Subject: Bypass prosthetic hand for our user studies

Hello,

We run user studies on hand prostheses for clinics and universities, and we build the rigs that we take to them. We need a bypass prosthetic hand: an able-bodied person puts forearm and fist into a socket and works a five-fingered robotic hand beyond the fist. Muscle signals steer it, and the wearer must feel on the forearm how hard it pulls closed and, separately, how hard it pulls open. We would make five a year.

The hand must close round uneven objects, lift 0.1 kg between thumb and index, and pinch with 5 N for a moment. Open to closed may take 1.2 s. The fingertips may reach no more than 320 mm ahead of the middle of the wearer's fist, or people misjudge distance. The arm should carry less than 2 kg.

Our reference wearer has a wrist of 60 x 42 mm and a forearm that tapers from 90 to 75 mm. No moving part may push on the wearer's arm with more than 20 N, or go on pushing when power fails. Nothing that people touch may pass 50 °C. Rooms are dry, with a 24 V supply at the table. Expect knocks of 100 N on the back of the hand.

Please use our two muscle electrodes, 41 x 20 x 5 mm, with touch-proof connections as IEC 60601-1 asks. The hand must come off and carry a male 1/2-20 thread, which fits our test stand. Field staff have hand tools only, and should be able to renew single worn items.

Bought parts and outside work should stay under €4,000 a piece, with tooling spread over the first five. We have lathes, mills, saws and an electronics bench. Suppliers nearby do castings, sheet metal, plastic and metal printing, moulding, springs, foam and plating.

Regards,
Field equipment, user studies

**Design reasoning**

**What the hand has to do**

Lifting 0.1 kg means 1 N of weight on two fingertips, so the 5 N pinch sets the strength. The 100 N knock sets the wrist: at 58 mm ahead of the palm's rear face it gives 5.8 N m. The wearer must feel two pulls, so the drive has to know both.

**Keeping the fingertips near the fist**

An adult-sized hand reaches 204 mm ahead of the wrist gap, and the bar in the fist lies 80 mm behind it: 284 mm together. A motor with encoder is 84 mm long. Lengthwise between fist and hand it would make 368 mm, against 320 allowed. Laid across, two motors might just fit, but would hang 0.56 kg about 100 mm ahead of the fist. I put them on the cuff, one on each side, and pull the fingers by cords. Controller and amplifiers stay on the table, which also saves mass.

**Two motors that pull against each other**

One motor with return springs is cheaper, but its springs eat pinch force and give no opening pull to measure. Geared motors are lighter, but gear friction hides the cord's tension, and each cord would then need a force sensor. I choose two coreless 30 x 68 mm motors without gearboxes. Their current tells the tension.

The spool's drum is 5.6 mm and the cord 0.5 mm, so the pull acts at 3.05 mm. Peak torque gives 0.188 / 0.00305 = 62 N, rated torque 0.088 / 0.00305 = 29 N. A thicker drum would lose force. The closing cord travels 47 mm, or 2.45 turns, which takes 0.98 s at 900 degrees a second. The drum's middle stands 12 mm off the motor's face. A 684 bearing centred at 18 mm therefore takes about two thirds of the pull off the motor's own bearings.

**Five fingers on one cord**

Five tendons tied to one ring would all stop when the first finger touches. A tree of levers would share the pull, but needs room for its strokes beside the bulb. Instead each closing tendon ends on a slider behind its own spring in a small combiner. The springs give 1 N/mm over 16.5 mm, so a blocked finger takes up to 17 N while the others go on closing. Then its slider bottoms, and the motor's full pull reaches it. Hollow M3 screws in the sliders trim each tendon by 2.5 mm either way.

The 0.4 mm tendons break at 200 N and the cords at 300 N, against 62 N at peak. A knot can halve that, which still leaves 100 and 150 N.

**Fingers that hold a pinch**

With two tendons alone, a three-jointed finger buckles when its tip is pressed. Two crossed links inside each digit make its joints bend as one. With the whole pull on one blocked digit, I estimate up to 480 N in the first link. Its bar, 2.6 x 1.5 mm, runs 0.8 mm beside its pins and so sees 480 / 3.9 + 480 x 0.8 / 1.69 = 350 MPa, which calls for hard 301 spring strip and hardened pins. In the PA12 drum its pin presses with 480 / (2.5 x 5.9) = 33 MPa, against a strength of about 48 MPa, so whether the hole stays round has to be tested.

The drum of each bone turns on a 3 mm steel pin in the forked head behind it. Each knuckle can also swing sideways between two rubber buffers, 30 degrees each way on the fingers and 40 on the thumb, so a side knock bends rubber first.

**Pressing on the skin**

A buzzer reports a touch but grades force poorly. I use a micro servo of 0.18 N m on each side. Its lever pushes a plunger with a rubber pad through the socket wall, 9 mm in 40 degrees. The shortest lever arm is 13.5 x sin 126° = 10.9 mm, so a stalled servo gives at most 16.5 N. A stronger servo could break the 20 N limit. A spring lifts the pad away, and a screw sets its depth by up to 5 mm for thinner arms.

**A wrist that unplugs without twisting**

The test stand wants a male 1/2-20 thread. Screwing the hand straight into the socket would leave its angle to chance. So the stud carries a grooved stainless adapter that plugs into an aluminium body, where a sprung pin latches it and a dowel sets the angle. For the stand, the adapter is unscrewed.

**Fitting the arm**

The socket has a 3.5 mm wall and a 12 mm slit that the cuff strap draws shut. The bulb round the fist is too stiff for that, so the far side at the wrist is cut free as a fluted tongue, which the wrist strap draws in. Between the foam faces are 42 mm at the wrist, 73 mm along the forearm and 86 mm at the cuff. The reference forearm thus squeezes the foam by 1 and 2 mm a side.

**Making five a year**

The hand's bones, with the palm, come in 16 kinds. Even at €2,000 a mould, that is €6,400 on each of five hands, above the whole budget. Bones, socket, saddles and plates are therefore sintered in PA12, which also makes the link tunnels and tendon eyes in one go. Pin holes are reamed afterwards. Spools, wrist body and stud are turned from 6061-T6, adapter and release pin from 303 stainless. Links are laser-cut and pads cut from foam sheet. Only the silicone fingertip gets a mould, a simple one for 25 a year.

Motors, encoders, servos, a reference electrode, bearings, straps, key rings, plugs and standard screws are bought.

**Leads**

A small board in the near saddle gathers servos and encoders into one lead. Motor and electrode leads are tied to the saddles, and all hang to four in-line plugs that cannot be swapped. The stop button cuts motors and servos, but the encoders keep counting.

**Assembly and repair**

Digits are pinned from the tip inward, then the thumb to the palm and the fingers to their palm bones, which are bolted down under two plates. Motor and feedback units are built aside and screwed onto the socket. The hand is plugged in, the tendons are threaded, and the trim screws are set until all five sliders lift together. Each tendon ends under a screw at its fingertip and can be renewed alone.

The hinge pins are pressed flush. The tightest, at the knuckle, sits 0.05 mm tight over 8.6 mm, which I put at 20 MPa; with a friction of 0.3 it holds with 20 x 3.14 x 3 x 8.6 x 0.3 = 490 N. The field kit therefore needs spare pins and a small hand-screwed press, not drawn yet, like the tool that opens bicycle chains, with punches for the 3, 2.5 and 2 mm pins. Its M5 screw, turned with 1 N m, pushes with about 1 / (0.2 x 0.005) = 1,000 N. To make room for it, a finger is first unbolted together with its palm bone.

**Check against the brief**

- Five fingers, uneven objects: met in layout; each slider has 16.5 mm to give.
- 5 N pinch: to be tested. I estimate 53 N of cord with friction, of 62 N. The 0.3 A that the opening motor keeps takes another 5 N; if the pinch falls short, the controller must lower that current.
- 0.1 kg: to be tested. At a steady 1 A the cord has 17.6 - 5.3 = 12.3 N left, so I expect 1.2 N of pinch, which needs friction of 0.42 at the tips.
- Closing in 1.2 s: met, 0.98 s.
- Reach of 320 mm: met, 284 mm.
- Under 2 kg: met on an estimate of 1.6 kg; to be weighed.
- Both pulls felt apart: met in layout, one servo for each motor; the controller on the table, which also reads the muscle signals, is still to be chosen.
- 20 N on the skin: met, 16.5 N at stall.
- Letting go without power: to be tested, since the spring must turn a dead servo back. It gives about 0.05 N m at full push and 0.017 N m at rest; if the gears need more, a stiffer spring or a freer servo has to go in.
- Reference wearer: met by size; whether the hand slips past the wrist pads is to be tested, and stouter arms need thinner foam.
- 50 °C: to be tested; I expect under 45 °C at a mean of 1 A. Rated torque takes 0.088 / 0.188 x 3.5 = 1.64 A and makes 2.7 times the heat, so the controller caps each motor's effective (r.m.s.) current at 1 A over a few minutes, and this is set before anyone wears the hand. A hard grip that is held on then falls to about 1.2 N of pinch. A stalled servo makes 5 x 0.8 = 4 W, so its case's heat has to be worked out and its time at stall limited too.
- 24 V supply: met for the motors, with up to 3.5 A each; servos, encoders and electrodes also need 5 V supplies on the table.
- 100 N knock: the stud's neck sees 49 MPa, which 6061-T6 bears easily; latch and screws are to be tested.
- Electrodes: they fit. The plug is touch-proof; the IEC 60601-1 assessment is to be done.
- 1/2-20 thread: met; the adapter on it is set with threadlocker, which has to be renewed after each use of the stand.
- Single worn items: met for tendons, cords and fingertips; to be tested for finger bones, links and hinge pins. The kit's press, still to be drawn, should give 1,000 N for pins that hold with 490 N, but whether the bones' holes still grip a new pin has to be tested. Foam pads have to be peeled out and glued anew.
- €4,000: not costed; quotes for bought parts and outside work have to be added up before release. Sintering without moulds, motors without gearboxes or force sensors, and small standard servos serve it.

Some weak spots stay open, and the buyer has yet to be asked whether the studies can bear them. There are no brakes, so the grip fades without power. The fingers have no sensors, so tendon friction blurs what the wearer feels. The cords must come off their rings before the hand is unplugged.

design.py (build123d, millimetres) builds the pieces and their assembly, and ends with product, the parts list, where each made piece names the folder of its shop programs. Its other words: bodies: what moves as one, the first standing still; joins: how the copies of a body hold; joints: a tree, each at 0 in the pose drawn; stops: copies that meet at the end of a range; loops: pins that close a linkage; couples: gears, screws, belts and cables; followers: pushed along until they touch; springs: their two ends; cables: drawn only; order: each copy with the way it comes from, and how far; show: about six seconds of the product at work; stands: false if it is held, hung or bolted down; mounted: what a wall, door or bench holds; bends: pressed aside as the other moves; yearly: how many are made in a year; spec: the ratings, loads, sizes and flows of such a product; drives: what moves each axis; tools: tool points with their payload. Part 1 of 3:

FILE: design.py
"""Tendon-driven skeleton hand on a bypass socket, with two opposed motors and two feedback servos."""
import math
from collections import namedtuple

from build123d import *


# ---- The arm as worn: forearm along y, wrist gap at y = 0, fingers toward -y
ARM_HEIGHT = 192
SEAM_ROLL = 12  # the socket's slit, and the plane that mirrors near and far side, lean so far from upright
HAND_ROLL = 54  # the back of the hand leans so far toward -x

# ---- Socket. Angles run round the forearm from -x over the top. Rows: y, x0, x1, z0, z1
SOCKET_ROWS = [(2.7, -26.5, 26.5, -26.5, 26.5), (14, -27, 27, -27, 27), (27, -34, 35, -34, 33), (45, -44, 48, -43, 49),
               (60, -51, 56, -52, 60), (76, -57, 59, -58, 63), (98, -60, 58, -62, 59), (122, -58, 53, -59, 51),
               (145, -51, 48, -53, 46), (168, -46, 46, -48, 44), (200, -45, 45, -45, 45), (235, -46, 46, -46, 50),
               (270, -51, 51, -49, 56), (300, -53, 55, -51, 64), (335, -53, 57, -52, 73), (370, -53, 57, -52, 75)]
SOCKET_WALL = 3.5
SOCKET_END = SOCKET_ROWS[-1][0]
SLIT_W, SLIT_FROM = 12, 148  # the straps draw it shut
SEAM_W, SEAM_FROM = 1.5, 56  # it runs on over the bulb
# The bulb is stiff, so the far side is cut free along both edges of its wrist pad: a tongue that the wrist strap draws in, by 16 of girth and 5 at the pad with 45 N
TONGUE_ARC, TONGUE_ROOT_D = (102, 258), 4  # from its tip to its root; the round ends of the two cuts
FLUTE_R, FLUTE_DEPTH, FLUTE_ANGLES = 5, 2.5, range(165, 250, 16)  # in the pad's bed, so that the tongue bends easily
GRIP_D, GRIP_Y = 18, 80  # the bar that the wearer's fist closes on
ELBOW_CUT_R, ELBOW_CUT_AT = 62, (398, 82)  # trim for the crook of the elbow: y, z of its centre
BULKHEAD = 6  # behind the wrist body
Strap = namedtuple("Strap", "y r z fold")  # middle, radius and centre height of its land; where the folded end stops
STRAPS = [Strap(169, 49, -2, 42), Strap(272, 56, 3.5, 58)]
STRAP_W, STRAP_T, STRAP_LOOP_AT, STRAP_TAIL = 25, 1.5, 86, 125
LOOP_SPAN, LOOP_WIRE = 16, 2
RIVET_AT, RIVET_D, RIVET_GRIP, RIVET_HEAD = -80, 4, 5, 7
CUFF_Y, CUFF_Z = 333, 5  # centre of the round lands that carry the saddles
LAND_R, LAND_INNER_R, LAND_HALF, LAND_ARC = 59, 53, 35, (-67, 19)
LINER_T, LINER_HALF, LINER_ARC = 10, 31, (-62, 14)
# Foam pads, for a wrist of 60 x 42 and a forearm of 75 to 90; thinner sheet suits a stouter wearer
Pad = namedtuple("Pad", "y z r t w arc angles")  # centre and radius of its bed; thickness, width and arc; where its copies lie
PAD_SETBACK = 4  # the forearm pads' beds begin under the cuff strap's land, and leave the wall ahead of it whole
PADS = WRIST_PAD, FOREARM_PAD, ROOF_PAD = Pad(169, -1.5, 41, 20, 32, 100, (24, 204)), Pad(STRAPS[1].y + PAD_SETBACK, 3.5, 48.5, 12, 25, 142, (4, 176)), Pad(318, 17, 45, 15, 32, 110, (90,))
ELECTRODE, ELECTRODE_AT, ELECTRODE_SEAT_R = (20, 41, 5), -22, 51.9
ELECTRODE_PAD, REFERENCE = (16, 37, 6), (16, 5)  # the foam that presses each electrode on the skin; the reference electrode
INSERT_D, INSERT_L, PILOT_D = 4, 4, 1.75  # heat-set inserts; holes for the 2.2 tapping screws

# ---- Motor saddle, about the cuff's centre, with the motor upright
MOTOR_X, MOTOR_FACE_Z = -77, 3
SADDLE_BOTTOM, SADDLE_TOP, SADDLE_HALF, SADDLE_FOOT_X = -63, 19, 18, -24
FLANGE_T, FLANGE_ARC, FLARE_R, FLARE_HALF = 3, (-66, 18), 72, 23.5
SADDLE_SCREW_Y, SADDLE_SCREW_ANGLES = 27.5, (-52, -22, 8)
KEY_SIZE, KEY_AT = (8, 12, 1.5), 0  # locates the saddle on its land
FACE_PLATE_R, FACE_PLATE_T, CAGE_R = 12.5, 4, 12.2
SADDLE_WALL = 2.5
BRIDGE_T, BRIDGE_R, BRIDGE_SCREW = 6, 8, (7, 14)  # screws: toward the socket and to each side of the shaft
BEARING, BEARING_SEAT = (4, 9, 4), 9.05  # 684: bore, outside, width; bonded in the bridge, a slip fit on the shaft
BOARD, BOARD_CORNER, BOARD_AT = (32, 30, 1.6), 1, (-42.8, 0, -58.4)
BOARD_HOLES, BOARD_HOLE_D = [(-12, -11), (-12, 11)], 2.4
BOARD_SOCKETS = {"J1": (11, 0), "J2": (4, -6.5), "J3": (4, 6.5), "J4": (-3, -6.5), "J5": (-3, 6.5)}  # bench, two servos, two encoders
TIE_R, TIE_W, TIE_T, TIE_BAR = 2.75, 2.5, 1, (2, 5, 7)  # cable ties, and the bar that each goes round
LEAD_TIE_AT, SIGNAL_TIE_Z = (-56, -55), -76

# ---- Motor (the faces of the RE 30 size) with its encoder, and spool
MOTOR_D, MOTOR_L, MOTOR_PILOT, MOTOR_PCD = 30, 68, (12, 1.5), 19
MOTOR_SCREW_ANGLES = (30, 150, 210, 330)
SHAFT_D, SHAFT_PLAY, SHAFT_L, SHAFT_FLAT, SHAFT_TAIL = 4, 0.02, 20, 1.5, 12
MOTOR_CAP, CASE_SEAM = 2.5, 0.3  # its two end caps
ENCODER_W, ENCODER_H, ENCODER_TAIL = 31, 16, 24
ENCODER_BASE, ENCODER_EARS, ENCODER_EAR_W, ENCODER_SCREW = 2.5, 42, 7, (4.5, 1.6)  # its base plate has two ears, each with a screw's head
SPOOL_Z, SPOOL_D, SPOOL_HUB, DRUM_D, DRUM_L, SPOOL_RIM = 4.5, 12, 5.5, 5.6, 4, 1.5
SPOOL_L = SPOOL_HUB + DRUM_L + SPOOL_RIM
SPOOL_CHAMFER, SPOOL_SCREW_Z = 0.3, 3
KNOT_HOLE_AT, KNOT_HOLE_D, KNOT_POCKET = 4.5, 1, (2.5, 2.4)  # the cord's way into the hub, and the pocket for its knot: diameter, depth
CORD_D, TENDON_D = 0.5, 0.4  # braided polyethylene, which breaks at 300 and 200 N

# ---- Feedback servo (micro size), its plate, its lever and its plunger
SERVO_AT = (-62, 224.5, -3)
SERVO_L, SERVO_W, SERVO_UP, SERVO_DOWN, SERVO_NOSE = 22.8, 12.2, 6.8, 15.9, 6.1
SERVO_EARS, SERVO_EAR_T, SERVO_HOLES = 32.3, 2.5, (-19.2, 8.6)
SERVO_COLLAR_D, SERVO_COLLAR_TOP, SPLINE_D, SPLINE_TOP, SERVO_LEAD_Z = 11.6, 10.8, 4.8, 13.8, -11.9
HORN_REACH, HORN_HOLE_AT, HORN_Z, HORN_T, HORN_HUB_D, HORN_ANGLE = 14, 12, 13.5, 1.5, 7.2, 229
PLATE_Y, PLATE_R, PLATE_T, PLATE_ARC = (189, 243), (46.3, 49), 2, (-46, 38)  # a cone: front and rear
PLATE_SCREWS = [(214, 29), (219, -38)]  # y, angle
POST_W, POST_H = 6, 8
WINDOW_Y, WINDOW_Z = (211, 223), (4, 15)  # in the plate, for the lever's inner end
LEVER_Z, LEVER_TOP, LEVER_W, LEVER_SWEEP_R, LEVER_TURN = 8.5, 16.5, 7, 9.7, (-4, 42)  # its bosses clear the servo's collar outside that radius
CAM_AT, CAM_R = (13.5, 163), 3  # the nose on its outer end, which pushes the plunger square onto the skin: radius and angle on the horn
PLUNGER_Y, PLUNGER_FLATS, PLUNGER_L, PLUNGER_THREAD = 237, 6, 25, 12  # a hexagon, so that its depth screw can be set on the wearer, by up to 5
DEPTH_HEAD, DEPTH_WASHER = (5.5, 2), (9, 3.2, 0.8)  # of that screw: flats and height; outside, bore and thickness
DEPTH_L, DEPTH_PILOT_D = 10, 2.55  # it forms its own thread in the nylon, whose grip keeps it as it is set
PLUNGER_SPRING, PLUNGER_SPRING_L = (8.2, 0.5, 5, 21), 14.8  # lifts the pad off when the servo is dead: outside, wire, coils, free length; fitted
GUIDE_D, GUIDE_L, GUIDE_CUP = 11, 8, 2  # the plate's boss round the plunger, and its cup round the spring
SKIN_PAD, PAD_CUP = (8, 3), (9.8, 0.8, 1.2)  # the cup: diameter, rim, floor
FAIRLEAD_AT = (-66, 197, 20)  # on the far plate: holds the closing cord above the lever

# ---- Quick-disconnect wrist, about the face of its body
WRIST_GAP, WRIST_CLOCK = 2.7, -19
WRIST_D, WRIST_L, WRIST_CHAMFER = 44, 20, 0.5
WRIST_SCREW_R, WRIST_SCREW_ANGLES, WRIST_SCREW_HOLE, WRIST_SCREW_SEAT = 17, (90, 210, 330), 3.4, (6, 4)  # the counterbore: diameter, depth
WRIST_KEY_AT, WRIST_KEY_D, WRIST_KEY_L, WRIST_KEY_HOLE = (-16, 0), 4.4, 3, 4.8  # a peg on the bulkhead clocks the body
WASHER_D, WASHER_BORE, WASHER_T = 48, 40, 3  # foam, squeezed just enough to take up the latch's play
DOWEL_AT, DOWEL_D, DOWEL_L, DOWEL_DEPTH, DOWEL_HOLE = (0, -16), 5, 16, 8, (4.97, 10)  # the hole: diameter, depth
ADAPTER_D, ADAPTER_TAIL, ADAPTER_COLLAR_D, ADAPTER_FLATS, ADAPTER_PLAY = 18, 18, 22, 19, 0.04
STUD_THREAD_D, STUD_THREAD_PITCH, STUD_THREAD_L, STUD_RELIEF = 12.7, 1.27, 13, (10.8, 2.5)  # 1/2-20: a prosthetic hand is male, its wrist female
STUD_STEPS, STUD_CHAMFER = [(20, 10), (16.5, 27)], 0.5  # diameters, and depths from the palm's face
GRUB_X, GRUB_AT, GRUB_DEPTH = 5.5, 20, 5
LOCK_D, LOCK_Y, LOCK_Z, LOCK_WAIST_D, LOCK_TRAVEL, LOCK_HOLE_END = 6, 10.8, -10, 3, 6.5, -15.5
LOCK_TAIL, LOCK_WAIST, LOCK_STOP_X, BUTTON_D, BUTTON_X = -3, (1.5, 11.5), 14.5, 9, (28, 33)
LOCK_PLAY, LOCK_CHAMFER, LOCK_GROOVE_R = 0.06, 0.5, 3.05
LOCK_SPRING = (5.4, 0.5, 17)  # outside, wire, free length

# ---- Palm, in the hand's frame: x toward the fingers, y toward the thumb, z out of the back
BELL = [(0, 26), (3, 26), (6, 22), (11, 17.5), (17, 14), (22, 11)]  # x, radius
PALM_ROWS = [(10, -17, 17, -13, 13), (19, -17, 17, -12, 11.5), (30, -22, 21, -13, 9.5), (44, -30, 26, -13, 8), (58, -36, 30, -11.5, 7), (72, -39, 31, -8.5, 6)]
LUG_AT, LUG_ANGLES = (2, 28.8), {1: 0, -1: 32}  # x and radius of the spring's seat; the lower one is turned so far toward the thumb
EAR_R, EAR_AT, EAR_ROOT_R, EAR_T = 6.5, 26.5, 21, 5  # the flange rises to each lug in a broad ear
EAR_BLEND = [(4, 11, 25.5), (10, 8, 20), (18, 4, 13)]  # and the upper ear runs out into the bell: x, half width, height
LUG_D, LUG_L, LUG_CUP = 8.6, 4, 2  # the boss on it: its length ahead of the seat, and the cup round the spring
WRIST_GUIDES = {1: (20, 0, 14.5), -1: (22, 6, -21)}  # the tendon tunnels on back and palm
RIDGE_W, RIDGE_H = 18, 9  # across the back of the wrist, round its tunnel
RADIAL_PLATE = Pos(65, 14, 0) * Rot(0, 4, 0) * Rot(-12, 0, 0)
ULNAR_PLATE = Pos(64.5, -22.5, 2.5) * Rot(0, 0, -7) * Rot(0, 4, 0) * Rot(-4, 0, 0)
BOLT_PITCH, PLATE_TOP, PLATE_SPAN, NUT_SEAT = 17.5, 9.3, (-6, 5), -6.5
PALM_PLATE, PALM_PLATE_X = (11.6, 30), -1.9  # each clamps two palm bones
BED_RUN_OUT = 6  # the radial plate's bed runs so far on, out through the palm's edge
TANG, TANG_FROM = (9, 8), -7  # the palm bone's root
TANG_WALL = 1.8  # behind and under the little finger's root, which lies at the palm's edge
THUMB_SADDLE = Pos(45, 20, -35) * Rot(0, 0, -1.5) * Rot(-12.5, 0, 0) * Rot(0, 96.3, 0) * Rot(180, 0, 0)  # it bends in the plane of the index, and meets it tip to tip
THUMB_POST = [(-22, 4, 22, -9, 9), (-16, -2, 15, -9.5, 8), (-10, -6, 8, -7, 6.2), (-5.5, -6, 6, -5.5, 5.5)]  # about its spread pin: x, y0, y1, z0, z1
THUMB_GUIDE, THUMB_GUIDE_STEM = Pos(-7.6, 2.2, -9.8) * Rot(-62, 0, 0) * Rot(0, 84, 0), 8  # the eye that turns the thumb's closing tendon off the palm, about that pin

# ---- Finger joints. Each bone: x along it, y along its hinge, z out of its back. Its base is a drum that turns in the forked head behind it
Head = namedtuple("Head", "r w corner pin drum_r drum_w neck")  # the head; length of its pin; the drum in it; height of the shaft behind it
KNUCKLE_HEAD, MIDDLE_HEAD, END_HEAD = Head(8.2, 14.4, 2.4, 16, 7.6, 7, 13.2), Head(7.6, 14, 2.4, 16, 7.1, 8, 10.6), Head(6.9, 12, 1.8, 14, 6.5, 6, 9.6)
PIN_D, KNURL_L, BOSS_D = 3, 2.5, 5.5  # steel pins, knurled at the end that goes in last, and pressed until flush with both bosses
PRESS, RUN, GAP, SIDE_PLAY, LEAD_IN = 0.05, 0.1, 0.3, 0.2, 0.6  # the pins are tight in the heads and free in the drums
FORK_MOUTH = 0.8  # a fork is open from this share of its room's radius behind the pin
# A flat link crosses inside each of the first two bones, so that the three joints of a digit bend as one
Link = namedtuple("Link", "tail nose travel pin eye bar")  # radius and angle of its pin in the head behind, and in the drum ahead; the bend of the joint behind; its sizes
BASE_LINK, END_LINK = Link((4.3, 44), (4.4, -46), (-20, 90), 2.5, 2.1, 2.6), Link((4, 20), (4.5, -62), (0, 107), 2, 1.9, 2.3)
THUMB_LINK = BASE_LINK._replace(nose=(4.7, -42), travel=(-40, 90))
LINK_T, LINK_PLAY, LINK_PRESS, END_BEND = 1.5, 0.05, 0.06, 91  # of hard strip: the motor's whole pull on one blocked digit puts up to 480 N on its first link
STOP_PIN_L = 14  # the tail's pin crosses the drum in a slot, whose ends are the joint's stops
HEEL_L, HEEL_GROOVE, BUTTRESS_L = 10, 2, 3.6  # a knuckle's open stop is bone on bone: a heel on the drum meets a buttress, either side of the tendon
TUNNEL_ROOF, TUNNEL_FLOOR = -1.2, (-0.5, -4.1)  # z of the link's way at the head; at the base, and where it opens on the palm side
ROOF_RIB, ROOF_RIB_W = [(2, 5), (9, 5), (9, 6.4), (2, 7.25)], 3  # thickens the roof of that way where drum and shaft meet, in the heel's groove: x and z; width
# The knuckle swings sideways on the palm bone's tab, between two rubber buffers
SPREAD_X, SPREAD_PIN_L, SPREAD, THUMB_SPREAD = 12.6, 14, 30, 40  # its pin stands so far behind the knuckle pin
TAB_R, TAB_T, NOSE_R = 3.2, 8, 3.8  # the tab, and the knuckle's two lugs, whose flanks stop on the shoulder
SHOULDER = [(-9.3, 9, 9, 4), (-6.8, 13, 12, 3.6), (-NOSE_R, KNUCKLE_HEAD.w, KNUCKLE_HEAD.neck, KNUCKLE_HEAD.corner)]  # x, width, height, corner
BUFFER = (7.8, 7.5, 4)  # length, height, thickness; 70 Shore A, fitted 0.5 short
Eye = namedtuple("Eye", "d length bore mouth")  # for a tendon; both mouths are rounded with that radius
BACK_EYE, LONG_EYE, PALM_EYE, WRIST_EYE, THUMB_EYE = Eye(4.2, 3, 1.5, 1.2), Eye(4.2, 8, 1.5, 1.2), Eye(5.8, 4, 1.5, 1.8), Eye(7, 5, 2.5, 2), Eye(8, 4.6, 1.6, 2.1)
TIP_X, TIP_R, TUFT_R, TUFT_NECK_R, TIP_FROM = 17.6, 5.8, 4.1, 3.7, 14.2
ANCHOR_X, ANCHOR_SEATS, ANCHOR_D = 10.5, {1: 5.6, -1: 6.2}, 5.4
ANCHOR_INSERT = (3, 2, 4)  # M2, so that the screws can be opened often: outside, thread, length
ANCHOR_GROOVE_D, ANCHOR_GROOVE = 3.2, 0.5  # under the lower head, for a spliced loop. The upper seat is flat and its insert flush, so that the head bears on its tendon alone
PalmBone = namedtuple("PalmBone", "length lean waist eye drop")  # the knuckles lean toward the little finger, as human ones do; its upper eye, and the z of its lower
PALM_BONE, SHORT_PALM_BONE = PalmBone(36, -8, 11, LONG_EYE, -10.5), PalmBone(28, 0, 12.5, BACK_EYE, -12)
BASE_BONE, LONG_BASE_BONE, SHORT_BASE_BONE, THUMB_PALM_BONE = 47, 51, 38, 45
MIDDLE_BONE, LONG_MIDDLE_BONE, SHORT_MIDDLE_BONE, THUMB_BASE_BONE = 27, 29, 22, 32

# The drops are such that all five closing tendons pay out alike, to 0.5, as the opening ring draws in
Digit = namedtuple("Digit", "name root palm_bone lengths drop link pose opened")
DIGITS = INDEX, MIDDLE, RING, LITTLE, THUMB = [
    Digit("index", RADIAL_PLATE * Pos(0, BOLT_PITCH / 2) * Rot(0, 0, 6), PALM_BONE, (BASE_BONE, MIDDLE_BONE), 9.4, BASE_LINK, 31, -20),
    Digit("middle", RADIAL_PLATE * Pos(0, -BOLT_PITCH / 2) * Rot(0, 0, 4), PALM_BONE, (LONG_BASE_BONE, LONG_MIDDLE_BONE), 7.6, BASE_LINK, 42, -9),
    Digit("ring", ULNAR_PLATE * Pos(0, BOLT_PITCH / 2) * Rot(0, 0, 5.5), PALM_BONE, (BASE_BONE, MIDDLE_BONE), 6.6, BASE_LINK, 50, -1),
    Digit("little", ULNAR_PLATE * Pos(0, -BOLT_PITCH / 2) * Rot(0, 0, 1), SHORT_PALM_BONE, (SHORT_BASE_BONE, SHORT_MIDDLE_BONE), 8.6, BASE_LINK, 34, -16),
    Digit("thumb", THUMB_SADDLE * Pos(-SPREAD_X, 0, 0), None, (THUMB_PALM_BONE, THUMB_BASE_BONE), 10.6, THUMB_LINK, 22, -32),
]
BLOCK, BLOCK_OFFSET = 25, (2, 9)  # the test block, pinched between thumb and index: off their line toward the thumb's side, and toward the palm

# ---- Tendon springs and rings: 1 on the back of the hand, which opens it; -1 on the palm side
SPRING_D, SPRING_WIRE, SPRING_COILS = 6, 0.5, 34  # it pushes the ring from the lug, and keeps the tendons inside it taut
SPRING_L, SPRING_FREE, SPRING_GUIDE = {1: 44, -1: 59}, {1: 70, -1: 86}, (4.6, 25)  # fitted and free lengths; the lug's hollow spigot inside it
SPRING_WAY = {1: Vector(-52, -13, 23.5).normalized(), -1: Vector(-52, 0, -29).normalized()}
CAP_D, CAP_L, CAP_SEAT, CAP_SPIGOT, CAP_POCKET_D = 7, 9, 5.5, 4, 4.4  # between the opening spring and its ring; the tendons' hitches lie inside it
CAP_SLIT, CAP_SLIT_FROM, CAP_BARB = 1, 1, 0.3  # its two jaws snap over the ring
RING_D, RING_WIRE, RING_T = 25, 2, 2.8
CREST = (-60, 100, 10.5)  # where the opening cord passes the bulb, in the socket's frame
TRAVEL = {1: (-14, 19), -1: (-27, 20)}
PINCH = {1: -2.4, -1: 3.5}
PLUG, ELECTRODE_PLUG = (7, 24), (9, 30)  # in-line plugs: diameter, length

COMBINER_AT, COMBINER_WALL, COMBINER_FLOOR, COMBINER_CORNER = 41.5, 1.2, 2.5, 2.2
CHAMBER, CHAMBER_PITCH = 6, 7.4
CHAMBERS = [(i * CHAMBER_PITCH, j * CHAMBER_PITCH) for i, j in ((-1, 1), (0, 1), (1, 1), (1, 0), (-1, 0))]  # from the index to the thumb
SLIDER_W, SLIDER_L, SLIDER_CORNER, SLIDER_STROKE = 5.5, 5, 0.5, 16.5
SERIES_SPRING, SERIES_L = (5.6, 0.7, 18, 34), 33.5  # 1 N/mm: outside, wire, coils, free length; fitted
COMBINER_L = SLIDER_L + SERIES_L + COMBINER_FLOOR
COVER_T, COVER_SCREW_X, COVER_EAR = 2, 12.8, (5, 6)  # the ears for its two screws: width, length
BAIL_W, BAIL_LEG, BAIL_GAP, BAIL_BAR = 4, 2, 4.6, 3  # the closing ring is run onto it like onto a key
TRIM_HEAD, TRIM_L, TRIM_RELIEF, TRIM_BORE, TRIM_OUT = (5, 3), 11, (2.3, 1.5), 1, 4.5  # hollow M3 screws, each with its tendon's knot on its head; they trim 2.5 each way
TRIM_CONE, TRIM_CHAMFER = 2, 0.8  # under the head and on it: they lead it through the cover both ways, however its slider leans

UP = (Align.CENTER, Align.CENTER, Align.MIN)
DOWN = (Align.CENTER, Align.CENTER, Align.MAX)


# ================================================================ Frames and shared shapes
def radial(angle, r, y=0):
    """A place on the forearm's round, its z pointing outward."""
    return Pos(0, y, 0) * Rot(0, angle - 90, 0) * Pos(0, 0, r)


def both(place):
    """A place on the near side of the socket, and its image on the far side."""
    p = Plane(place)
    flip = lambda v: Vector(-v.X, v.Y, v.Z)
    return [place, Plane(flip(p.origin), flip(p.x_dir), flip(p.z_dir)).location]


UPRIGHT = Rot(0, -SEAM_ROLL, 0)  # in the socket's frame
SADDLE = Pos(0, CUFF_Y, CUFF_Z) * UPRIGHT
MOTOR = Pos(MOTOR_X, 0, MOTOR_FACE_Z)  # in the saddle's frame
SPOOL_SCREW = Pos(0, 0, SPOOL_SCREW_Z) * Rot(0, -90, 0)  # in the spool's frame
KNOT = Pos(0, 0, SPOOL_SCREW_Z) * Rot(0, 90, 0) * Pos(0, 0, SPOOL_D / 2)  # opposite it
SERVO = Pos(SERVO_AT) * Rot(0, 0, 90)  # in the upright frame
CAM = Rot(0, 0, CAM_AT[1]) * Pos(CAM_AT[0], 0, (LEVER_Z + LEVER_TOP) / 2)  # in the horn's frame
HAND_IN_ARM = Rot(0, -HAND_ROLL, 0) * Rot(0, 0, -90)
WRIST_IN_HAND = Pos(-WRIST_GAP, 0, 0) * Plane.YZ.location * Rot(0, 0, WRIST_CLOCK)
WRIST_IN_SOCKET = UPRIGHT * HAND_IN_ARM * WRIST_IN_HAND
LOCK = Pos(0, LOCK_Y, LOCK_Z) * Rot(0, 90, 0)  # in the wrist's frame, z toward the button
STUD = Plane.YZ.location * Rot(0, 0, GRUB_AT)  # in the hand's frame
GRUB = Pos(0, 0, GRUB_X) * Rot(-90, 0, 0)  # in the stud's frame
ELECTRODE_SEATS = [*both(SADDLE * radial(ELECTRODE_AT, ELECTRODE_SEAT_R)), Pos(0, 0, CUFF_Z) * radial(-90, ELECTRODE_SEAT_R, CUFF_Y)]  # the last for the reference
SADDLE_SEAT_R = LAND_R + FLANGE_T - 0.3


def polar(r, angle):
    return r * math.cos(math.radians(angle)), r * math.sin(math.radians(angle))


def plate_radius(y):
    return PLATE_R[0] + (PLATE_R[1] - PLATE_R[0]) * (y - PLATE_Y[0]) / (PLATE_Y[1] - PLATE_Y[0])


def plunger_place(turn=0):
    """The washer's seat on the plunger, in the upright frame, z toward the arm."""
    cam = (SERVO * Rot(0, 0, HORN_ANGLE - turn) * CAM).position
    return Pos(cam.X + CAM_R + DEPTH_HEAD[1] + DEPTH_WASHER[2], PLUNGER_Y, cam.Z) * Rot(0, 90, 0)


def saddle_screws(r):
    return [radial(a, r, y) for a in SADDLE_SCREW_ANGLES for y in (-SADDLE_SCREW_Y, SADDLE_SCREW_Y)]


def plate_screws(rise):
    return [radial(a, plate_radius(y) + rise, y) for y, a in PLATE_SCREWS]


def strap_place(strap):
    return Pos(0, strap.y, strap.z)


def rivet_place(strap):
    return strap_place(strap) * radial(RIVET_AT, strap.r + STRAP_T)


def pad_places(pad):
    return [Pos(0, pad.y, pad.z) * Rot(0, angle, 0) for angle in pad.angles]


def spring_seat(side):
    """In the hand's frame, z along the spring."""
    return Rot(LUG_ANGLES[side], 0, 0) * Plane(origin=(LUG_AT[0], 0, side * LUG_AT[1]), x_dir=SPRING_WAY[side].cross(Vector(0, 0, side)), z_dir=SPRING_WAY[side]).location


def eased(rows, count):
    """Rows at even steps of the first column, on curves through the given rows that never overshoot them."""
    rates = [[(v - u) / (b[0] - a[0]) for u, v in zip(a, b)] for a, b in zip(rows, rows[1:])]
    slopes = [rates[0], *([2 * p * q / (p + q) if p * q > 0 else 0 for p, q in zip(a, b)] for a, b in zip(rates, rates[1:])), rates[-1]]
    out = []
    for i in range(count):
        s = rows[0][0] + (rows[-1][0] - rows[0][0]) * i / (count - 1)
        k = max(j for j in range(len(rows) - 1) if j == 0 or rows[j][0] < s)
        h = rows[k + 1][0] - rows[k][0]
        t = (s - rows[k][0]) / h
        out.append([(1 + 2 * t) * (1 - t) ** 2 * a + t * (1 - t) ** 2 * h * p + t * t * (3 - 2 * t) * b + t * t * (t - 1) * h * q
                    for a, b, p, q in zip(rows[k], rows[k + 1], slopes[k], slopes[k + 1])])
    return out


def oval(plane, a0, a1, b0, b1, full=0):
    """An ellipse between those bounds, as two halves that meet at top and bottom; full swells its four corners by that share."""
    centre, a, b, step = Vector((a0 + a1) / 2, (b0 + b1) / 2), (a1 - a0) / 2, (b1 - b0) / 2, math.pi / 8
    halves = [Edge.make_spline([centre + Vector(a * math.sin(k * step), -b * math.cos(k * step)) * side * (1 + full * math.sin(2 * k * step) ** 2) for k in range(9)],
                               [Vector(side * a * step, 0), Vector(-side * a * step, 0)], parameters=list(range(9)), scale=False) for side in (1, -1)]
    return plane * Face(Wire(halves))


def outline(points, plane=Plane.XY):
    return plane * Face(Wire.make_polygon(points))


def shell(profile, arc):
    """A profile of (radius, y), swept round the forearm over that arc."""
    face = outline(profile) if isinstance(profile, list) else profile
    return Solid.revolve((Rot(0, arc[0] + 180, 0) * face).face(), arc[1] - arc[0], Axis.Y)


def band(r0, r1, half, arc):
    return shell([(r0, -half), (r1, -half), (r1, half), (r0, half)], arc)


def eyelet(eye, height):
    """A post along z from the origin up to an eye whose bore lies along x."""
    with BuildPart() as post:
        with BuildSketch(Plane.YZ):
            with Locations((0, height / 2)):
                SlotCenterToCenter(abs(height), eye.d, rotation=90)
            with Locations((0, height)):
                Circle(eye.bore / 2, mode=Mode.SUBTRACT)
        extrude(amount=eye.length / 2, both=True)
        fillet(post.edges().filter_by(GeomType.CIRCLE).filter_by(lambda edge: edge.is_closed), eye.mouth)
    return post.part


# ================================================================ Socket and what it carries
def socket_skin(wall=0):
    rows = eased(SOCKET_ROWS, 36)
    if wall:
        slope = lambda k, i: (rows[min(k + 1, len(rows) - 1)][i] - rows[k - 1][i]) / (rows[min(k + 1, len(rows) - 1)][0] - rows[k - 1][0])
        rows = [[r[0] + (k == len(rows) - 1), *(r[i] + wall * math.hypot(1, slope(k, i)) * (1 if i % 2 else -1) for i in range(1, 5))]
                for k, r in enumerate(rows) if k]
    return [oval(Plane.XZ.offset(-y), *bounds) for y, *bounds in rows]


def tongue_cuts():
    """What frees the tongue: a cut along each edge and one at its tip, and the flutes in it."""
    pad, (tip, root) = WRIST_PAD, TONGUE_ARC
    half = pad.w / 2 + 0.5
    with BuildPart() as cuts:
        for y in (-half - SEAM_W / 2, half + SEAM_W / 2):
            add(Pos(0, y, 0) * band(30, 60, SEAM_W / 2, (90, root)))
            with Locations(radial(root, 45, y)):
                Cylinder(TONGUE_ROOT_D / 2, 30)
        add(band(30, 60, half + SEAM_W, (90, tip)))
        with Locations(*[radial(a, pad.r + FLUTE_DEPTH - FLUTE_R) for a in FLUTE_ANGLES]):
            Cylinder(FLUTE_R, 2 * half + SEAM_W, rotation=(90, 0, 0))
    return Pos(0, pad.y, pad.z) * cuts.part


def make_socket():
    with BuildPart() as room:
        loft(socket_skin(SOCKET_WALL))
        split(bisect_by=Plane.XZ.offset(-(WRIST_GAP + WRIST_L + BULKHEAD)), keep=Keep.BOTTOM)
        for pad in PADS:  # their beds
            with Locations(*pad_places(pad)):
                add(band(pad.r, 70, pad.w / 2 + 0.5, (-pad.arc / 2 - 1, pad.arc / 2 + 1)), mode=Mode.SUBTRACT)
                add(band(30, pad.r, pad.w / 2 + 0.5, (-pad.arc / 2 - 1, pad.arc / 2 + 1)))
        with Locations(UPRIGHT * Pos(0, GRIP_Y, 0) * HAND_IN_ARM):
            Cylinder(GRIP_D / 2, 140, rotation=(90, 0, 0), mode=Mode.SUBTRACT)
    plate_land = UPRIGHT * shell([(40, PLATE_Y[0]), *zip(PLATE_R, PLATE_Y), (40, PLATE_Y[1])], PLATE_ARC)
    tongue = tongue_cuts()
    with BuildPart() as socket:
        loft(socket_skin())
        for strap in STRAPS:  # round lands for the straps
            with Locations(strap_place(strap)):
                Cylinder(strap.r, STRAP_W, rotation=(90, 0, 0))
        add([plate_land, plate_land.mirror(Plane.YZ)])
        add(room.part, mode=Mode.SUBTRACT)
        with Locations(*both(SADDLE)):  # lands for the saddles outside, beds for the liners inside
            add(band(LAND_INNER_R - 2, LAND_R, LAND_HALF, LAND_ARC))
            add(band(40, LAND_INNER_R, LINER_HALF + 0.5, (LINER_ARC[0] - 1, LINER_ARC[1] + 1)), mode=Mode.SUBTRACT)
            with Locations(radial(KEY_AT, LAND_R - 1)):
                Box(KEY_SIZE[0], KEY_SIZE[1], KEY_SIZE[2] + 1, align=UP)
            with Locations(*saddle_screws(LAND_R + 1)):
                Cylinder(INSERT_D / 2, 9, align=DOWN, mode=Mode.SUBTRACT)
        with Locations(*ELECTRODE_SEATS):
            Box(*ELECTRODE_PAD[:2], 3, align=UP)
        with Locations(*[side for place in plate_screws(1) for side in both(UPRIGHT * place)]):
            Cylinder(INSERT_D / 2, 10, align=DOWN, mode=Mode.SUBTRACT)
        with Locations(*both(UPRIGHT * plunger_place())):
            Cylinder(GUIDE_D / 2 + GAP, PLUNGER_L + 6, align=UP, mode=Mode.SUBTRACT)
        add(tongue, mode=Mode.SUBTRACT)
        for strap in STRAPS:
            with Locations(rivet_place(strap)):
                Cylinder(RIVET_D / 2 + 0.1, 10, align=DOWN, mode=Mode.SUBTRACT)
                with Locations((0, 0, -RIVET_GRIP)):
                    Cylinder(RIVET_HEAD / 2 + 1.5, 6, align=DOWN, mode=Mode.SUBTRACT)
        with BuildSketch(Plane.XY.offset(30)):  # the slit and the seam, each with a round end
            for width, start in ((SLIT_W, SLIT_FROM), (SEAM_W, SEAM_FROM)):
                with Locations((0, start + SOCKET_END / 2)):
                    SlotOverall(SOCKET_END, width, rotation=90)
        extrude(amount=70, mode=Mode.SUBTRACT)
        with Locations((0, *ELBOW_CUT_AT)):
            Cylinder(ELBOW_CUT_R, 150, rotation=(0, 90, 0), mode=Mode.SUBTRACT)
        with Locations(WRIST_IN_SOCKET):  # seat of the wrist body, with its lead-in
            Cylinder(WRIST_D / 2 + 0.15, WRIST_L, align=DOWN, mode=Mode.SUBTRACT)
            Cone(WRIST_D / 2, WRIST_D / 2 + 0.8, 0.8, align=DOWN, mode=Mode.SUBTRACT)
            with Locations(*wrist_screws(-WRIST_L)):
                Cylinder(INSERT_D / 2, BULKHEAD + 1, align=DOWN, mode=Mode.SUBTRACT)
            with Locations((*WRIST_KEY_AT, -WRIST_L)):
                Cone(WRIST_KEY_D / 2, WRIST_KEY_D / 2 - GAP, WRIST_KEY_L, align=UP)
            with Locations(LOCK * Pos(0, 0, WRIST_D / 2 - 6)):
                Cylinder(BUTTON_D / 2 + 0.4, 18, align=UP, mode=Mode.SUBTRACT)
    return socket.part


def wrist_screws(z):
    return [Pos(*polar(WRIST_SCREW_R, a), z) for a in WRIST_SCREW_ANGLES]


def loop_place(strap):
    """The steel loop lies across the slit, a bar in each fold of the strap."""
    bar_r = strap.r + STRAP_T + LOOP_WIRE / 2
    return radial(STRAP_LOOP_AT, math.sqrt(bar_r ** 2 - (LOOP_SPAN / 2) ** 2))


def cinch_strap(strap):
    bar_r, half = strap.r + STRAP_T + LOOP_WIRE / 2, STRAP_W / 2
    gap = math.degrees(math.asin(LOOP_SPAN / 2 / bar_r))
    near, far = STRAP_LOOP_AT - gap, STRAP_LOOP_AT + gap
    bars = [radial(a, bar_r) * Rot(90, 0, 0) for a in (near, far)]
    with BuildPart() as webbing:
        add(band(strap.r, strap.r + STRAP_T, half, (far - 360, near)))
        for arc in ((strap.fold, near), (far, STRAP_TAIL)):  # the ends, folded back
            add(band(strap.r + STRAP_T / 2, strap.r + 2 * STRAP_T + 1, half, arc))
        with Locations(*bars):
            Cylinder(LOOP_WIRE / 2 + STRAP_T - 0.1, STRAP_W)
            Cylinder(LOOP_WIRE / 2 + 0.02, STRAP_W, mode=Mode.SUBTRACT)
        with Locations(radial(RIVET_AT, strap.r)):
            Cylinder(RIVET_D / 2 + 0.1, 6, mode=Mode.SUBTRACT)
    return webbing.part


def make_wrist_strap():
    return cinch_strap(STRAPS[0])


def make_cuff_strap():
    return cinch_strap(STRAPS[1])


def make_strap_loop():
    with BuildSketch() as middle:
        RectangleRounded(LOOP_SPAN, STRAP_W + 2 * LOOP_WIRE + 1, LOOP_WIRE)
    path = middle.wire()
    with BuildPart() as loop:
        with BuildSketch(path ^ 0):
            Circle(LOOP_WIRE / 2)
        sweep(path=path)
    return loop.part


def liner_notch():
    """Half the angle that is left open for the electrode."""
    return math.degrees((ELECTRODE[0] / 2 + 1) / (LAND_INNER_R - LINER_T)), -ELECTRODE[1] / 2 - 1


def make_liner():
    half, start = liner_notch()
    with BuildPart() as liner:
        add(band(LAND_INNER_R - LINER_T, LAND_INNER_R, LINER_HALF, LINER_ARC))
        add(shell([(40, start), (60, start), (60, 50), (40, 50)], (ELECTRODE_AT - half, ELECTRODE_AT + half)), mode=Mode.SUBTRACT)
    return liner.part


def foam_pad(pad):
    with BuildPart() as foam:
        add(band(pad.r - pad.t, pad.r, pad.w / 2, (-pad.arc / 2, pad.arc / 2)))
    return foam.part


def make_wrist_pad():
    return foam_pad(WRIST_PAD)


def make_forearm_pad():
    return foam_pad(FOREARM_PAD)


def make_roof_pad():
    return foam_pad(ROOF_PAD)


def make_electrode_pad():
    with BuildPart() as pad:
        with BuildSketch():
            RectangleRounded(*ELECTRODE_PAD[:2], 3)
        extrude(amount=ELECTRODE_PAD[2])
    return pad.part


def make_reference_electrode():
    with BuildPart() as electrode:
        Cylinder(REFERENCE[0] / 2, REFERENCE[1], align=DOWN)
        fillet(electrode.edges().group_by(Axis.Z)[0], 3)
    return electrode.part


def make_electrode():
    with BuildPart() as electrode:
        with BuildSketch():
            RectangleRounded(*ELECTRODE[:2], 4)
        extrude(amount=-ELECTRODE[2])
        chamfer(electrode.edges().group_by(Axis.Z)[0], 1)
        with Locations((0, -5, -ELECTRODE[2]), (0, 5, -ELECTRODE[2])):  # two silver bars, 10 apart
            Cylinder(0.5, 10, rotation=(0, 90, 0))
    return electrode.part


# ================================================================ Motor unit
def bridge_screws(z):
    return [Pos(BRIDGE_SCREW[0], side * BRIDGE_SCREW[1], z) for side in (-1, 1)]


def motor_screws(z):
    return [Pos(*polar(MOTOR_PCD / 2, a), z) for a in MOTOR_SCREW_ANGLES]


def lead_tie(rear):
    """On the saddle's rear face, for the leads of its motor and electrode: z along the leads, x away from the face."""
    x, z = LEAD_TIE_AT
    return Plane((x, rear * (SADDLE_HALF + TIE_R + TIE_T + GAP), z), (0, rear, 0), (1, 0, 0)).location


SIGNAL_TIE = Plane((BOARD_AT[0] + BOARD_SOCKETS["J1"][0], BOARD[1] / 2 + 0.6 + TIE_BAR[2] / 2, SIGNAL_TIE_Z), (0, 0, -1), (0, 1, 0)).location


def tie_mount(height):
    with BuildPart() as mount:
        with Locations((TIE_BAR[0] - TIE_R, 0, 0)):
            Box(height, *TIE_BAR[1:], align=(Align.MAX, Align.CENTER, Align.CENTER))
        with BuildSketch():
            Circle(TIE_R + TIE_T + GAP - 0.05)
            Circle(TIE_R, mode=Mode.SUBTRACT)
        extrude(amount=TIE_W / 2 + GAP, both=True, mode=Mode.SUBTRACT)
    return mount.part


def make_cable_tie():
    with BuildPart() as tie:
        Cylinder(TIE_R + TIE_T, TIE_W)
        with Locations((TIE_R + 0.2, 0, 0)):
            Box(3.5, 4.5, 4.5, align=(Align.MIN, Align.CENTER, Align.CENTER))
        Cylinder(TIE_R, TIE_W, mode=Mode.SUBTRACT)
    return tie.part


def saddle(pocket, *mounts):
    top = LAND_R + FLANGE_T
    with BuildSketch() as flange:  # its section: radius and y, flaring into the walls
        with BuildLine():
            Polyline((top, FLARE_HALF), (top, LAND_HALF), (LAND_R - 1, LAND_HALF), (LAND_R - 1, -LAND_HALF), (top, -LAND_HALF), (top, -FLARE_HALF))
            RadiusArc((top, -FLARE_HALF), (FLARE_R, 0.3 - SADDLE_HALF), 12)
            Line((FLARE_R, 0.3 - SADDLE_HALF), (FLARE_R, SADDLE_HALF - 0.3))
            RadiusArc((FLARE_R, SADDLE_HALF - 0.3), (top, FLARE_HALF), 12)
        make_face()
    with BuildPart() as part:
        add(shell(flange.sketch, FLANGE_ARC))
        with Locations((MOTOR_X + 4, 0, SADDLE_BOTTOM)):
            Box(SADDLE_FOOT_X - MOTOR_X - 4, 2 * SADDLE_HALF, SADDLE_TOP - SADDLE_BOTTOM, align=(Align.MIN, Align.CENTER, Align.MIN))
        split(bisect_by=Plane.XY.offset(SADDLE_TOP), keep=Keep.BOTTOM)
        split(bisect_by=Plane.XY.offset(SADDLE_BOTTOM))
        Cylinder(LAND_R, 100, rotation=(90, 0, 0), mode=Mode.SUBTRACT)
        add(pocket, mode=Mode.SUBTRACT)
        add(list(mounts))
        with Locations(MOTOR):
            Cylinder(FACE_PLATE_R, FACE_PLATE_T, align=UP)
            Cylinder(MOTOR_D / 2 + GAP, MOTOR_L + 5, align=DOWN, mode=Mode.SUBTRACT)  # cradle
            Cylinder(MOTOR_PILOT[0] / 2 + 0.1, FACE_PLATE_T, align=UP, mode=Mode.SUBTRACT)
            Cone(MOTOR_PILOT[0] / 2 + 0.5, MOTOR_PILOT[0] / 2, 0.5, align=UP, mode=Mode.SUBTRACT)
            with Locations((0, 0, FACE_PLATE_T)):
                Cylinder(CAGE_R, 30, align=UP, mode=Mode.SUBTRACT)  # room for the spool
            with Locations(*motor_screws(0)):
                Cylinder(1.45, FACE_PLATE_T, align=UP, mode=Mode.SUBTRACT)
            with Locations(*bridge_screws(SADDLE_TOP - MOTOR_FACE_Z)):
                Cylinder(1.15, 9, align=DOWN, mode=Mode.SUBTRACT)
        with Locations(*saddle_screws(SADDLE_SEAT_R)):
            Cylinder(1.7, 8, mode=Mode.SUBTRACT)
            Cylinder(3.2, 2, align=UP, mode=Mode.SUBTRACT)
        with Locations(radial(KEY_AT, LAND_R - 1)):
            Box(KEY_SIZE[0] + 2 * GAP, KEY_SIZE[1] + 2 * GAP, KEY_SIZE[2] + 1 + GAP, align=UP, mode=Mode.SUBTRACT)
    return part.part


def make_saddle():
    with BuildPart() as bay:  # for the junction board
        with Locations((BOARD_AT[0], 0, SADDLE_BOTTOM)):
            Box(BOARD[0] + 0.8, BOARD[1] + 1, 50, align=UP)
        Cylinder(LAND_R + SADDLE_WALL, 50, rotation=(90, 0, 0), mode=Mode.SUBTRACT)
        with Locations(Pos(BOARD_AT)):
            with Locations(*[(x - 1, math.copysign(abs(y) + 1, y)) for x, y in BOARD_HOLES]):
                Box(7.5, 7.5, 50, align=UP, mode=Mode.SUBTRACT)  # posts
            with Locations((BOARD[0] / 2, 0)):
                Box(2.4, 50, 10, align=UP, mode=Mode.SUBTRACT)  # ledge
            with Locations(*BOARD_HOLES):
                Cylinder(PILOT_D / 2, 7, align=UP)
    return saddle(bay.part, lead_tie(1) * tie_mount(5), SIGNAL_TIE * tie_mount(18))


def make_far_saddle():
    with BuildPart() as hollow:  # open toward the socket
        with Locations((BOARD_AT[0] - 1, 0, SADDLE_BOTTOM + SADDLE_WALL)):
            Box(BOARD[0] - 1, BOARD[1], 44, align=UP)
    return saddle(hollow.part, lead_tie(-1) * tie_mount(5))


def make_bridge():
    """About the shaft, its underside on z = 0."""
    with BuildPart() as bridge:
        with BuildSketch():
            Circle(BRIDGE_R)
            with Locations((BRIDGE_SCREW[0] + 1, 0)):
                RectangleRounded(9, 2 * SADDLE_HALF, 3)
        extrude(amount=BRIDGE_T)
        chamfer(bridge.edges().group_by(Axis.Z)[-1], 0.8)
        Cylinder(BEARING_SEAT / 2, BEARING[2], align=UP, mode=Mode.SUBTRACT)
        with Locations((0, 0, BEARING[2])):  # room for the drill's point; the shoulder touches the outer ring only
            Cone(BEARING[1] / 2 - 0.5, SHAFT_D / 2, 1.2, align=UP, mode=Mode.SUBTRACT)
        Cylinder(SHAFT_D / 2 + GAP, BRIDGE_T, align=UP, mode=Mode.SUBTRACT)
        Cone(BEARING_SEAT / 2 + 0.3, BEARING_SEAT / 2 - 0.1, 0.4, align=UP, mode=Mode.SUBTRACT)
        with Locations(*bridge_screws(0)):
            Cylinder(1.75, BRIDGE_T, align=UP, mode=Mode.SUBTRACT)  # wide, so that the shaft centres the bridge
    return bridge.part


def make_motor_stator():
    with BuildPart() as stator:
        Cylinder(MOTOR_D / 2, MOTOR_L, align=DOWN)
        chamfer(stator.edges().filter_by(GeomType.CIRCLE), 0.5)
        with Locations((0, 0, -MOTOR_CAP), (0, 0, MOTOR_CAP - MOTOR_L)):
            Torus(MOTOR_D / 2, CASE_SEAM, mode=Mode.SUBTRACT)
        Cylinder(MOTOR_PILOT[0] / 2, MOTOR_PILOT[1], align=UP)
        Cylinder(SHAFT_D / 2 + 0.03, 3 * MOTOR_L, mode=Mode.SUBTRACT)
        with Locations((0, 0, -8)):  # room for winding and commutator
            Cylinder(12.3, MOTOR_L - 16, align=DOWN, mode=Mode.SUBTRACT)
        with Locations(*motor_screws(0)):
            Cylinder(1.25, 5, align=DOWN, mode=Mode.SUBTRACT)
    return stator.part


def make_motor_rotor():
    with BuildPart() as rotor:
        with Locations((0, 0, SHAFT_L)):
            Cylinder((SHAFT_D - SHAFT_PLAY) / 2, SHAFT_L + MOTOR_L + SHAFT_TAIL, align=DOWN)
        chamfer(rotor.edges().filter_by(GeomType.CIRCLE), 0.3)
        with Locations((0, 0, -8.1)):
            Cylinder(11.8, MOTOR_L - 16.2, align=DOWN)
        with Locations((0, 0, -MOTOR_L - 7)):
            Cylinder(12.5, 1)  # the encoder's code wheel
        with Locations((-SHAFT_FLAT - 1, 0, SPOOL_Z + SPOOL_SCREW_Z)):
            Box(2, SHAFT_D, 6, mode=Mode.SUBTRACT)
    return rotor.part


def make_encoder():
    """On the motor's rear face, its socket toward +x."""
    with BuildPart() as encoder:
        with BuildSketch() as plan:
            Circle(ENCODER_W / 2)
            Rectangle(ENCODER_TAIL, ENCODER_W, align=(Align.MIN, Align.CENTER))
        extrude(amount=-ENCODER_H)
        chamfer(encoder.edges().group_by(Axis.Z)[0], 1.2)
        with BuildSketch(Plane.XY.offset(-ENCODER_BASE)):  # the seam between base plate and cover
            add(plan.sketch)
            offset(amount=-CASE_SEAM, mode=Mode.SUBTRACT)
        extrude(amount=-CASE_SEAM, mode=Mode.SUBTRACT)
        with BuildSketch():
            SlotCenterToCenter(ENCODER_EARS, ENCODER_EAR_W, rotation=90)
        extrude(amount=-ENCODER_BASE)
        with Locations(*[Pos(0, side * ENCODER_EARS / 2, -ENCODER_BASE) * Rot(180, 0, 0) for side in (-1, 1)]):
            add(pan_screw(2.5, ENCODER_BASE / 2, *ENCODER_SCREW))
        with Locations((0, 0, -2)):
            Cylinder(13.5, ENCODER_H - 4, align=DOWN, mode=Mode.SUBTRACT)
        Cylinder(SHAFT_D / 2 + 1, 2, align=DOWN, mode=Mode.SUBTRACT)
        with Locations((ENCODER_TAIL, 0, -ENCODER_H / 2)):  # latching five-way plug
            Box(12, 14, 4, align=(Align.MIN, Align.CENTER, Align.CENTER))
    return encoder.part


def make_spool():
    with BuildPart() as spool:
        Cylinder(SPOOL_D / 2, SPOOL_L, align=UP)
        chamfer(spool.edges().filter_by(GeomType.CIRCLE), SPOOL_CHAMFER)
        with BuildSketch(Plane.XY.offset(SPOOL_HUB)):
            Circle(SPOOL_D)
            Circle(DRUM_D / 2, mode=Mode.SUBTRACT)
        extrude(amount=DRUM_L, mode=Mode.SUBTRACT)
        Cylinder(SHAFT_D / 2, SPOOL_L, align=UP, mode=Mode.SUBTRACT)
        with Locations(SPOOL_SCREW):
            Cylinder(1.5, SPOOL_D, align=UP, mode=Mode.SUBTRACT)
        with Locations(KNOT):
            Cylinder(KNOT_POCKET[0] / 2, KNOT_POCKET[1], align=DOWN, mode=Mode.SUBTRACT)
        with Locations((KNOT_HOLE_AT, 0, SPOOL_SCREW_Z)):  # drilled through the rim
            Cylinder(KNOT_HOLE_D / 2, SPOOL_L, align=UP, mode=Mode.SUBTRACT)
    return spool.part

def make_junction_board():
    with BuildPart() as board:
        with BuildSketch():
            RectangleRounded(*BOARD[:2], BOARD_CORNER)
            with Locations(*BOARD_HOLES):
                Circle(BOARD_HOLE_D / 2, mode=Mode.SUBTRACT)
        extrude(amount=BOARD[2])
    return board.part


def inline_plug(d, length):
    with BuildPart() as plug:
        Cylinder(d / 2, length)
        chamfer(plug.edges().filter_by(GeomType.CIRCLE), 3, 1.2)
        with Locations((0, 0, -5)):
            Cylinder(d / 2 + 0.6, 6)
    return plug.part


# ================================================================ Feedback unit
def make_servo_case():
    mid = SERVO_NOSE - SERVO_L / 2
    with BuildPart() as case:
        with BuildSketch(Plane.XY.offset(-SERVO_DOWN)):
            with Locations((mid, 0)):
                RectangleRounded(SERVO_L, SERVO_W, 0.6)
        extrude(amount=SERVO_DOWN + SERVO_UP)
        for z in (3.6, -10.2):  # seams between lid, middle and floor
            with BuildSketch(Plane.XY.offset(z)):
                with Locations((mid, 0)):
                    Rectangle(SERVO_L + 1, SERVO_W + 1)
                    Rectangle(SERVO_L - 0.5, SERVO_W - 0.5, mode=Mode.SUBTRACT)
            extrude(amount=0.25, mode=Mode.SUBTRACT)
        with BuildSketch():
            with Locations((mid, 0)):
                RectangleRounded(SERVO_EARS, SERVO_W, 1)
            with Locations(*[(x, 0) for x in SERVO_HOLES]):
                Circle(1.15, mode=Mode.SUBTRACT)
        extrude(amount=SERVO_EAR_T)
        with BuildSketch(Plane.XY.offset(SERVO_UP)):
            Circle(SERVO_COLLAR_D / 2)
            with Locations((-6.6, 0)):
                Circle(2.8)
        extrude(amount=SERVO_COLLAR_TOP - SERVO_UP)
        with Locations((0, 0, SERVO_COLLAR_TOP)):
            Cylinder(SPLINE_D / 2 + 0.05, 4, align=DOWN, mode=Mode.SUBTRACT)
    return case.part


def make_servo_output():
    with BuildPart() as output:
        with Locations((0, 0, SPLINE_TOP)):
            Cylinder(SPLINE_D / 2, SPLINE_TOP - SERVO_COLLAR_TOP + 3.95, align=DOWN)
            with PolarLocations(SPLINE_D / 2, 21):
                Box(0.5, 0.3, 2.4, align=DOWN, mode=Mode.SUBTRACT)
    return output.part


def make_servo_horn():
    with BuildPart() as horn:
        with BuildSketch(Plane.XY.offset(HORN_Z)):
            SlotOverall(2 * HORN_REACH, 5)
            with Locations((-HORN_HOLE_AT, 0), (HORN_HOLE_AT, 0)):
                Circle(1.15, mode=Mode.SUBTRACT)
        extrude(amount=HORN_T)
        with Locations((0, 0, SERVO_COLLAR_TOP + 0.5)):
            Cylinder(HORN_HUB_D / 2, HORN_Z + HORN_T - SERVO_COLLAR_TOP - 0.5, align=UP)
            Cylinder(SPLINE_D / 2, SPLINE_TOP - SERVO_COLLAR_TOP - 0.5, align=UP, mode=Mode.SUBTRACT)
        with Locations((0, 0, HORN_Z + HORN_T)):
            Cylinder(1.8, 1, align=UP)  # the horn's own screw
    return horn.part


def servo_plate(*posts):
    """In the upright frame of the socket."""
    with BuildPart() as plate:
        for post in posts:
            add(post)
        with Locations(SERVO):
            with Locations(*[(x + math.copysign(0.7, x), SERVO_W / 2, 0) for x in SERVO_HOLES]):
                Box(POST_W, 22, POST_H, align=(Align.CENTER, Align.MAX, Align.MAX))
            with Locations(*[(x, 0, 0) for x in SERVO_HOLES]):
                Cylinder(PILOT_D / 2, POST_H, align=DOWN, mode=Mode.SUBTRACT)
        add(shell([(30, PLATE_Y[0]), *zip(PLATE_R, PLATE_Y), (30, PLATE_Y[1])], PLATE_ARC), mode=Mode.SUBTRACT)
        add(shell([*zip(PLATE_R, PLATE_Y), (PLATE_R[1] + PLATE_T, PLATE_Y[1]), (PLATE_R[0] + PLATE_T, PLATE_Y[0])], PLATE_ARC))
        with BuildSketch(Plane.YZ.offset(-40)):
            with Locations((sum(WINDOW_Y) / 2, sum(WINDOW_Z) / 2)):
                RectangleRounded(WINDOW_Y[1] - WINDOW_Y[0], WINDOW_Z[1] - WINDOW_Z[0], 3)
        extrude(amount=-15, mode=Mode.SUBTRACT)
        guide = plunger_place() * Pos(0, 0, PLUNGER_SPRING_L)
        with Locations(guide * Pos(0, 0, -GUIDE_CUP)):
            Cylinder(GUIDE_D / 2, GUIDE_CUP + GUIDE_L, align=UP)
            Cylinder(PLUNGER_SPRING[0] / 2 + GAP, GUIDE_CUP, align=UP, mode=Mode.SUBTRACT)
        with BuildSketch(Plane(guide)):
            RegularPolygon(PLUNGER_FLATS / 2 + SIDE_PLAY, 6, major_radius=False)
        extrude(amount=GUIDE_L, mode=Mode.SUBTRACT)
        with Locations(*plate_screws(PLATE_T - 0.3)):
            Cylinder(1.7, 8, mode=Mode.SUBTRACT)
            Cylinder(3.2, 2, align=UP, mode=Mode.SUBTRACT)
    return plate.part


def make_servo_plate():
    return servo_plate()


def make_far_servo_plate():
    x, y, z = FAIRLEAD_AT
    fairlead = Plane((-36, y, z), x_dir=(0, 1, 0), z_dir=(-1, 0, 0)).location * eyelet(WRIST_EYE, -36 - x)
    return mirror(servo_plate(fairlead), Plane.XZ)


def make_lever():
    """In the horn's frame: it lies under the horn and along its rear edge, and has a nose at its outer end."""
    floor, bosses = SERVO_COLLAR_TOP + 0.4, [(side * HORN_HOLE_AT, 0, LEVER_Z) for side in (-1, 1)]
    with BuildPart() as lever:
        with Locations(*bosses):
            Cylinder(LEVER_W / 2 - 0.6, HORN_Z - LEVER_Z, align=UP)
        with Locations(CAM):
            Cylinder(CAM_R, LEVER_TOP - LEVER_Z)
        Cylinder(LEVER_SWEEP_R, floor, align=UP, mode=Mode.SUBTRACT)
        with BuildSketch(Plane.XY.offset(floor)):
            Circle(6)
            with Locations((0, 0.5)):
                SlotOverall(2 * HORN_REACH + 4, LEVER_W)
        extrude(amount=LEVER_TOP - floor)
        with BuildSketch(Plane.XY.offset(HORN_Z)):  # the horn's bed, whose rim keys the lever to it
            Rectangle(2 * HORN_REACH + 0.4, 5.4)
            Rectangle(2 * HORN_REACH + 0.4, 7, align=(Align.CENTER, Align.MAX))
        extrude(amount=LEVER_TOP - HORN_Z, mode=Mode.SUBTRACT)
        with Locations(*bosses):
            Cylinder(PILOT_D / 2, LEVER_TOP, align=UP, mode=Mode.SUBTRACT)
        Cylinder(HORN_HUB_D / 2 + 0.15, LEVER_TOP, align=UP, mode=Mode.SUBTRACT)
    return lever.part


def make_far_lever():
    return mirror(make_lever(), Plane.XZ)


def make_plunger():
    """From the washer's seat to the cup for the pad."""
    cup, rim, floor = PAD_CUP
    with BuildPart() as plunger:
        with BuildSketch():
            RegularPolygon(PLUNGER_FLATS / 2, 6, major_radius=False)
        extrude(amount=PLUNGER_L - floor)
        chamfer(plunger.edges().group_by(Axis.Z)[0], GAP)
        with Locations((0, 0, PLUNGER_L + rim)):
            Cylinder(cup / 2, rim + floor, align=DOWN)
            Cylinder(SKIN_PAD[0] / 2 + 0.1, rim, align=DOWN, mode=Mode.SUBTRACT)
        Cylinder(DEPTH_PILOT_D / 2, PLUNGER_THREAD, align=UP, mode=Mode.SUBTRACT)
    return plunger.part


def make_plunger_spring():
    return tube(PLUNGER_SPRING[0], PLUNGER_SPRING[0] - 2 * PLUNGER_SPRING[1], PLUNGER_SPRING_L)


def make_skin_pad():
    with BuildPart() as pad:
        Cone(SKIN_PAD[0] / 2 - 0.65, SKIN_PAD[0] / 2, SKIN_PAD[1], align=DOWN)
    return pad.part


# ================================================================ Wrist
def make_wrist_body():
    with BuildPart() as body:
        Cylinder(WRIST_D / 2, WRIST_L, align=DOWN)
        Cylinder(ADAPTER_D / 2, WRIST_L, align=DOWN, mode=Mode.SUBTRACT)
        chamfer(body.edges().filter_by(GeomType.CIRCLE), WRIST_CHAMFER)
        with Locations(LOCK * Pos(0, 0, LOCK_HOLE_END)):
            Cylinder(LOCK_D / 2, WRIST_D, align=UP, mode=Mode.SUBTRACT)
        with Locations((LOCK_STOP_X, LOCK_Y)):
            Cylinder(1.5, -LOCK_Z, align=DOWN, mode=Mode.SUBTRACT)
        with Locations(DOWEL_AT):
            Cylinder(DOWEL_HOLE[0] / 2, DOWEL_HOLE[1], align=DOWN, mode=Mode.SUBTRACT)
        with Locations(WRIST_KEY_AT):
            Cylinder(WRIST_KEY_HOLE / 2, WRIST_L, align=DOWN, mode=Mode.SUBTRACT)
        with Locations(*wrist_screws(0)):
            CounterBoreHole(WRIST_SCREW_HOLE / 2, WRIST_SCREW_SEAT[0] / 2, WRIST_SCREW_SEAT[1], WRIST_L)
    return body.part


def adapter_profile():
    """Radius and z, from the tail to the collar's face; z = 0 at the wrist body's face."""
    r, collar = (ADAPTER_D - ADAPTER_PLAY) / 2, ADAPTER_COLLAR_D / 2
    return [(r - 1, -ADAPTER_TAIL), (r, 1 - ADAPTER_TAIL), (r, 0.2), (collar, 0.2), (collar, WRIST_GAP)]


def make_wrist_adapter():
    """Screwed onto the hand's stud, and latched in the wrist body."""
    with BuildPart() as adapter:
        revolve(outline([(STUD_THREAD_D / 2, -ADAPTER_TAIL), *adapter_profile(), (STUD_THREAD_D / 2, WRIST_GAP)], Plane.XZ), Axis.Z)
        with Locations((0, 0, LOCK_Z)):  # the groove that the release pin locks in
            Torus(LOCK_Y, LOCK_GROOVE_R, mode=Mode.SUBTRACT)
        with Locations(*[(0, side * (ADAPTER_FLATS / 2 + 2), 0) for side in (-1, 1)]):  # spanner flats
            Box(ADAPTER_COLLAR_D, 4, WRIST_GAP, align=UP, mode=Mode.SUBTRACT)
    return adapter.part


def make_palm_stud():
    """Bonded into the palm and keyed by the grub screw; z runs from the palm's face toward the fingers."""
    with BuildPart() as stud:
        for diameter, depth in STUD_STEPS:
            Cylinder(diameter / 2, depth, align=UP)
        chamfer(stud.edges().group_by(Axis.Z)[-1], STUD_CHAMFER)
        Cylinder(STUD_RELIEF[0] / 2, STUD_RELIEF[1], align=DOWN)
        with Locations((0, 0, -STUD_RELIEF[1])):
            Cylinder(STUD_THREAD_D / 2, STUD_THREAD_L - STUD_RELIEF[1], align=DOWN)
        chamfer(stud.edges().group_by(Axis.Z)[0], 1)
        with Locations(GRUB * Pos(0, 0, STUD_STEPS[0][0] / 2)):
            Cylinder(1.5, GRUB_DEPTH + 2.5, align=DOWN, mode=Mode.SUBTRACT)
    return stud.part


def lock_grooves():
    """The waist that lets the adapter pass, and the groove in which the stop screw runs."""
    return [LOCK_WAIST, (LOCK_STOP_X - 1.5, LOCK_STOP_X + 1.5 + LOCK_TRAVEL)]
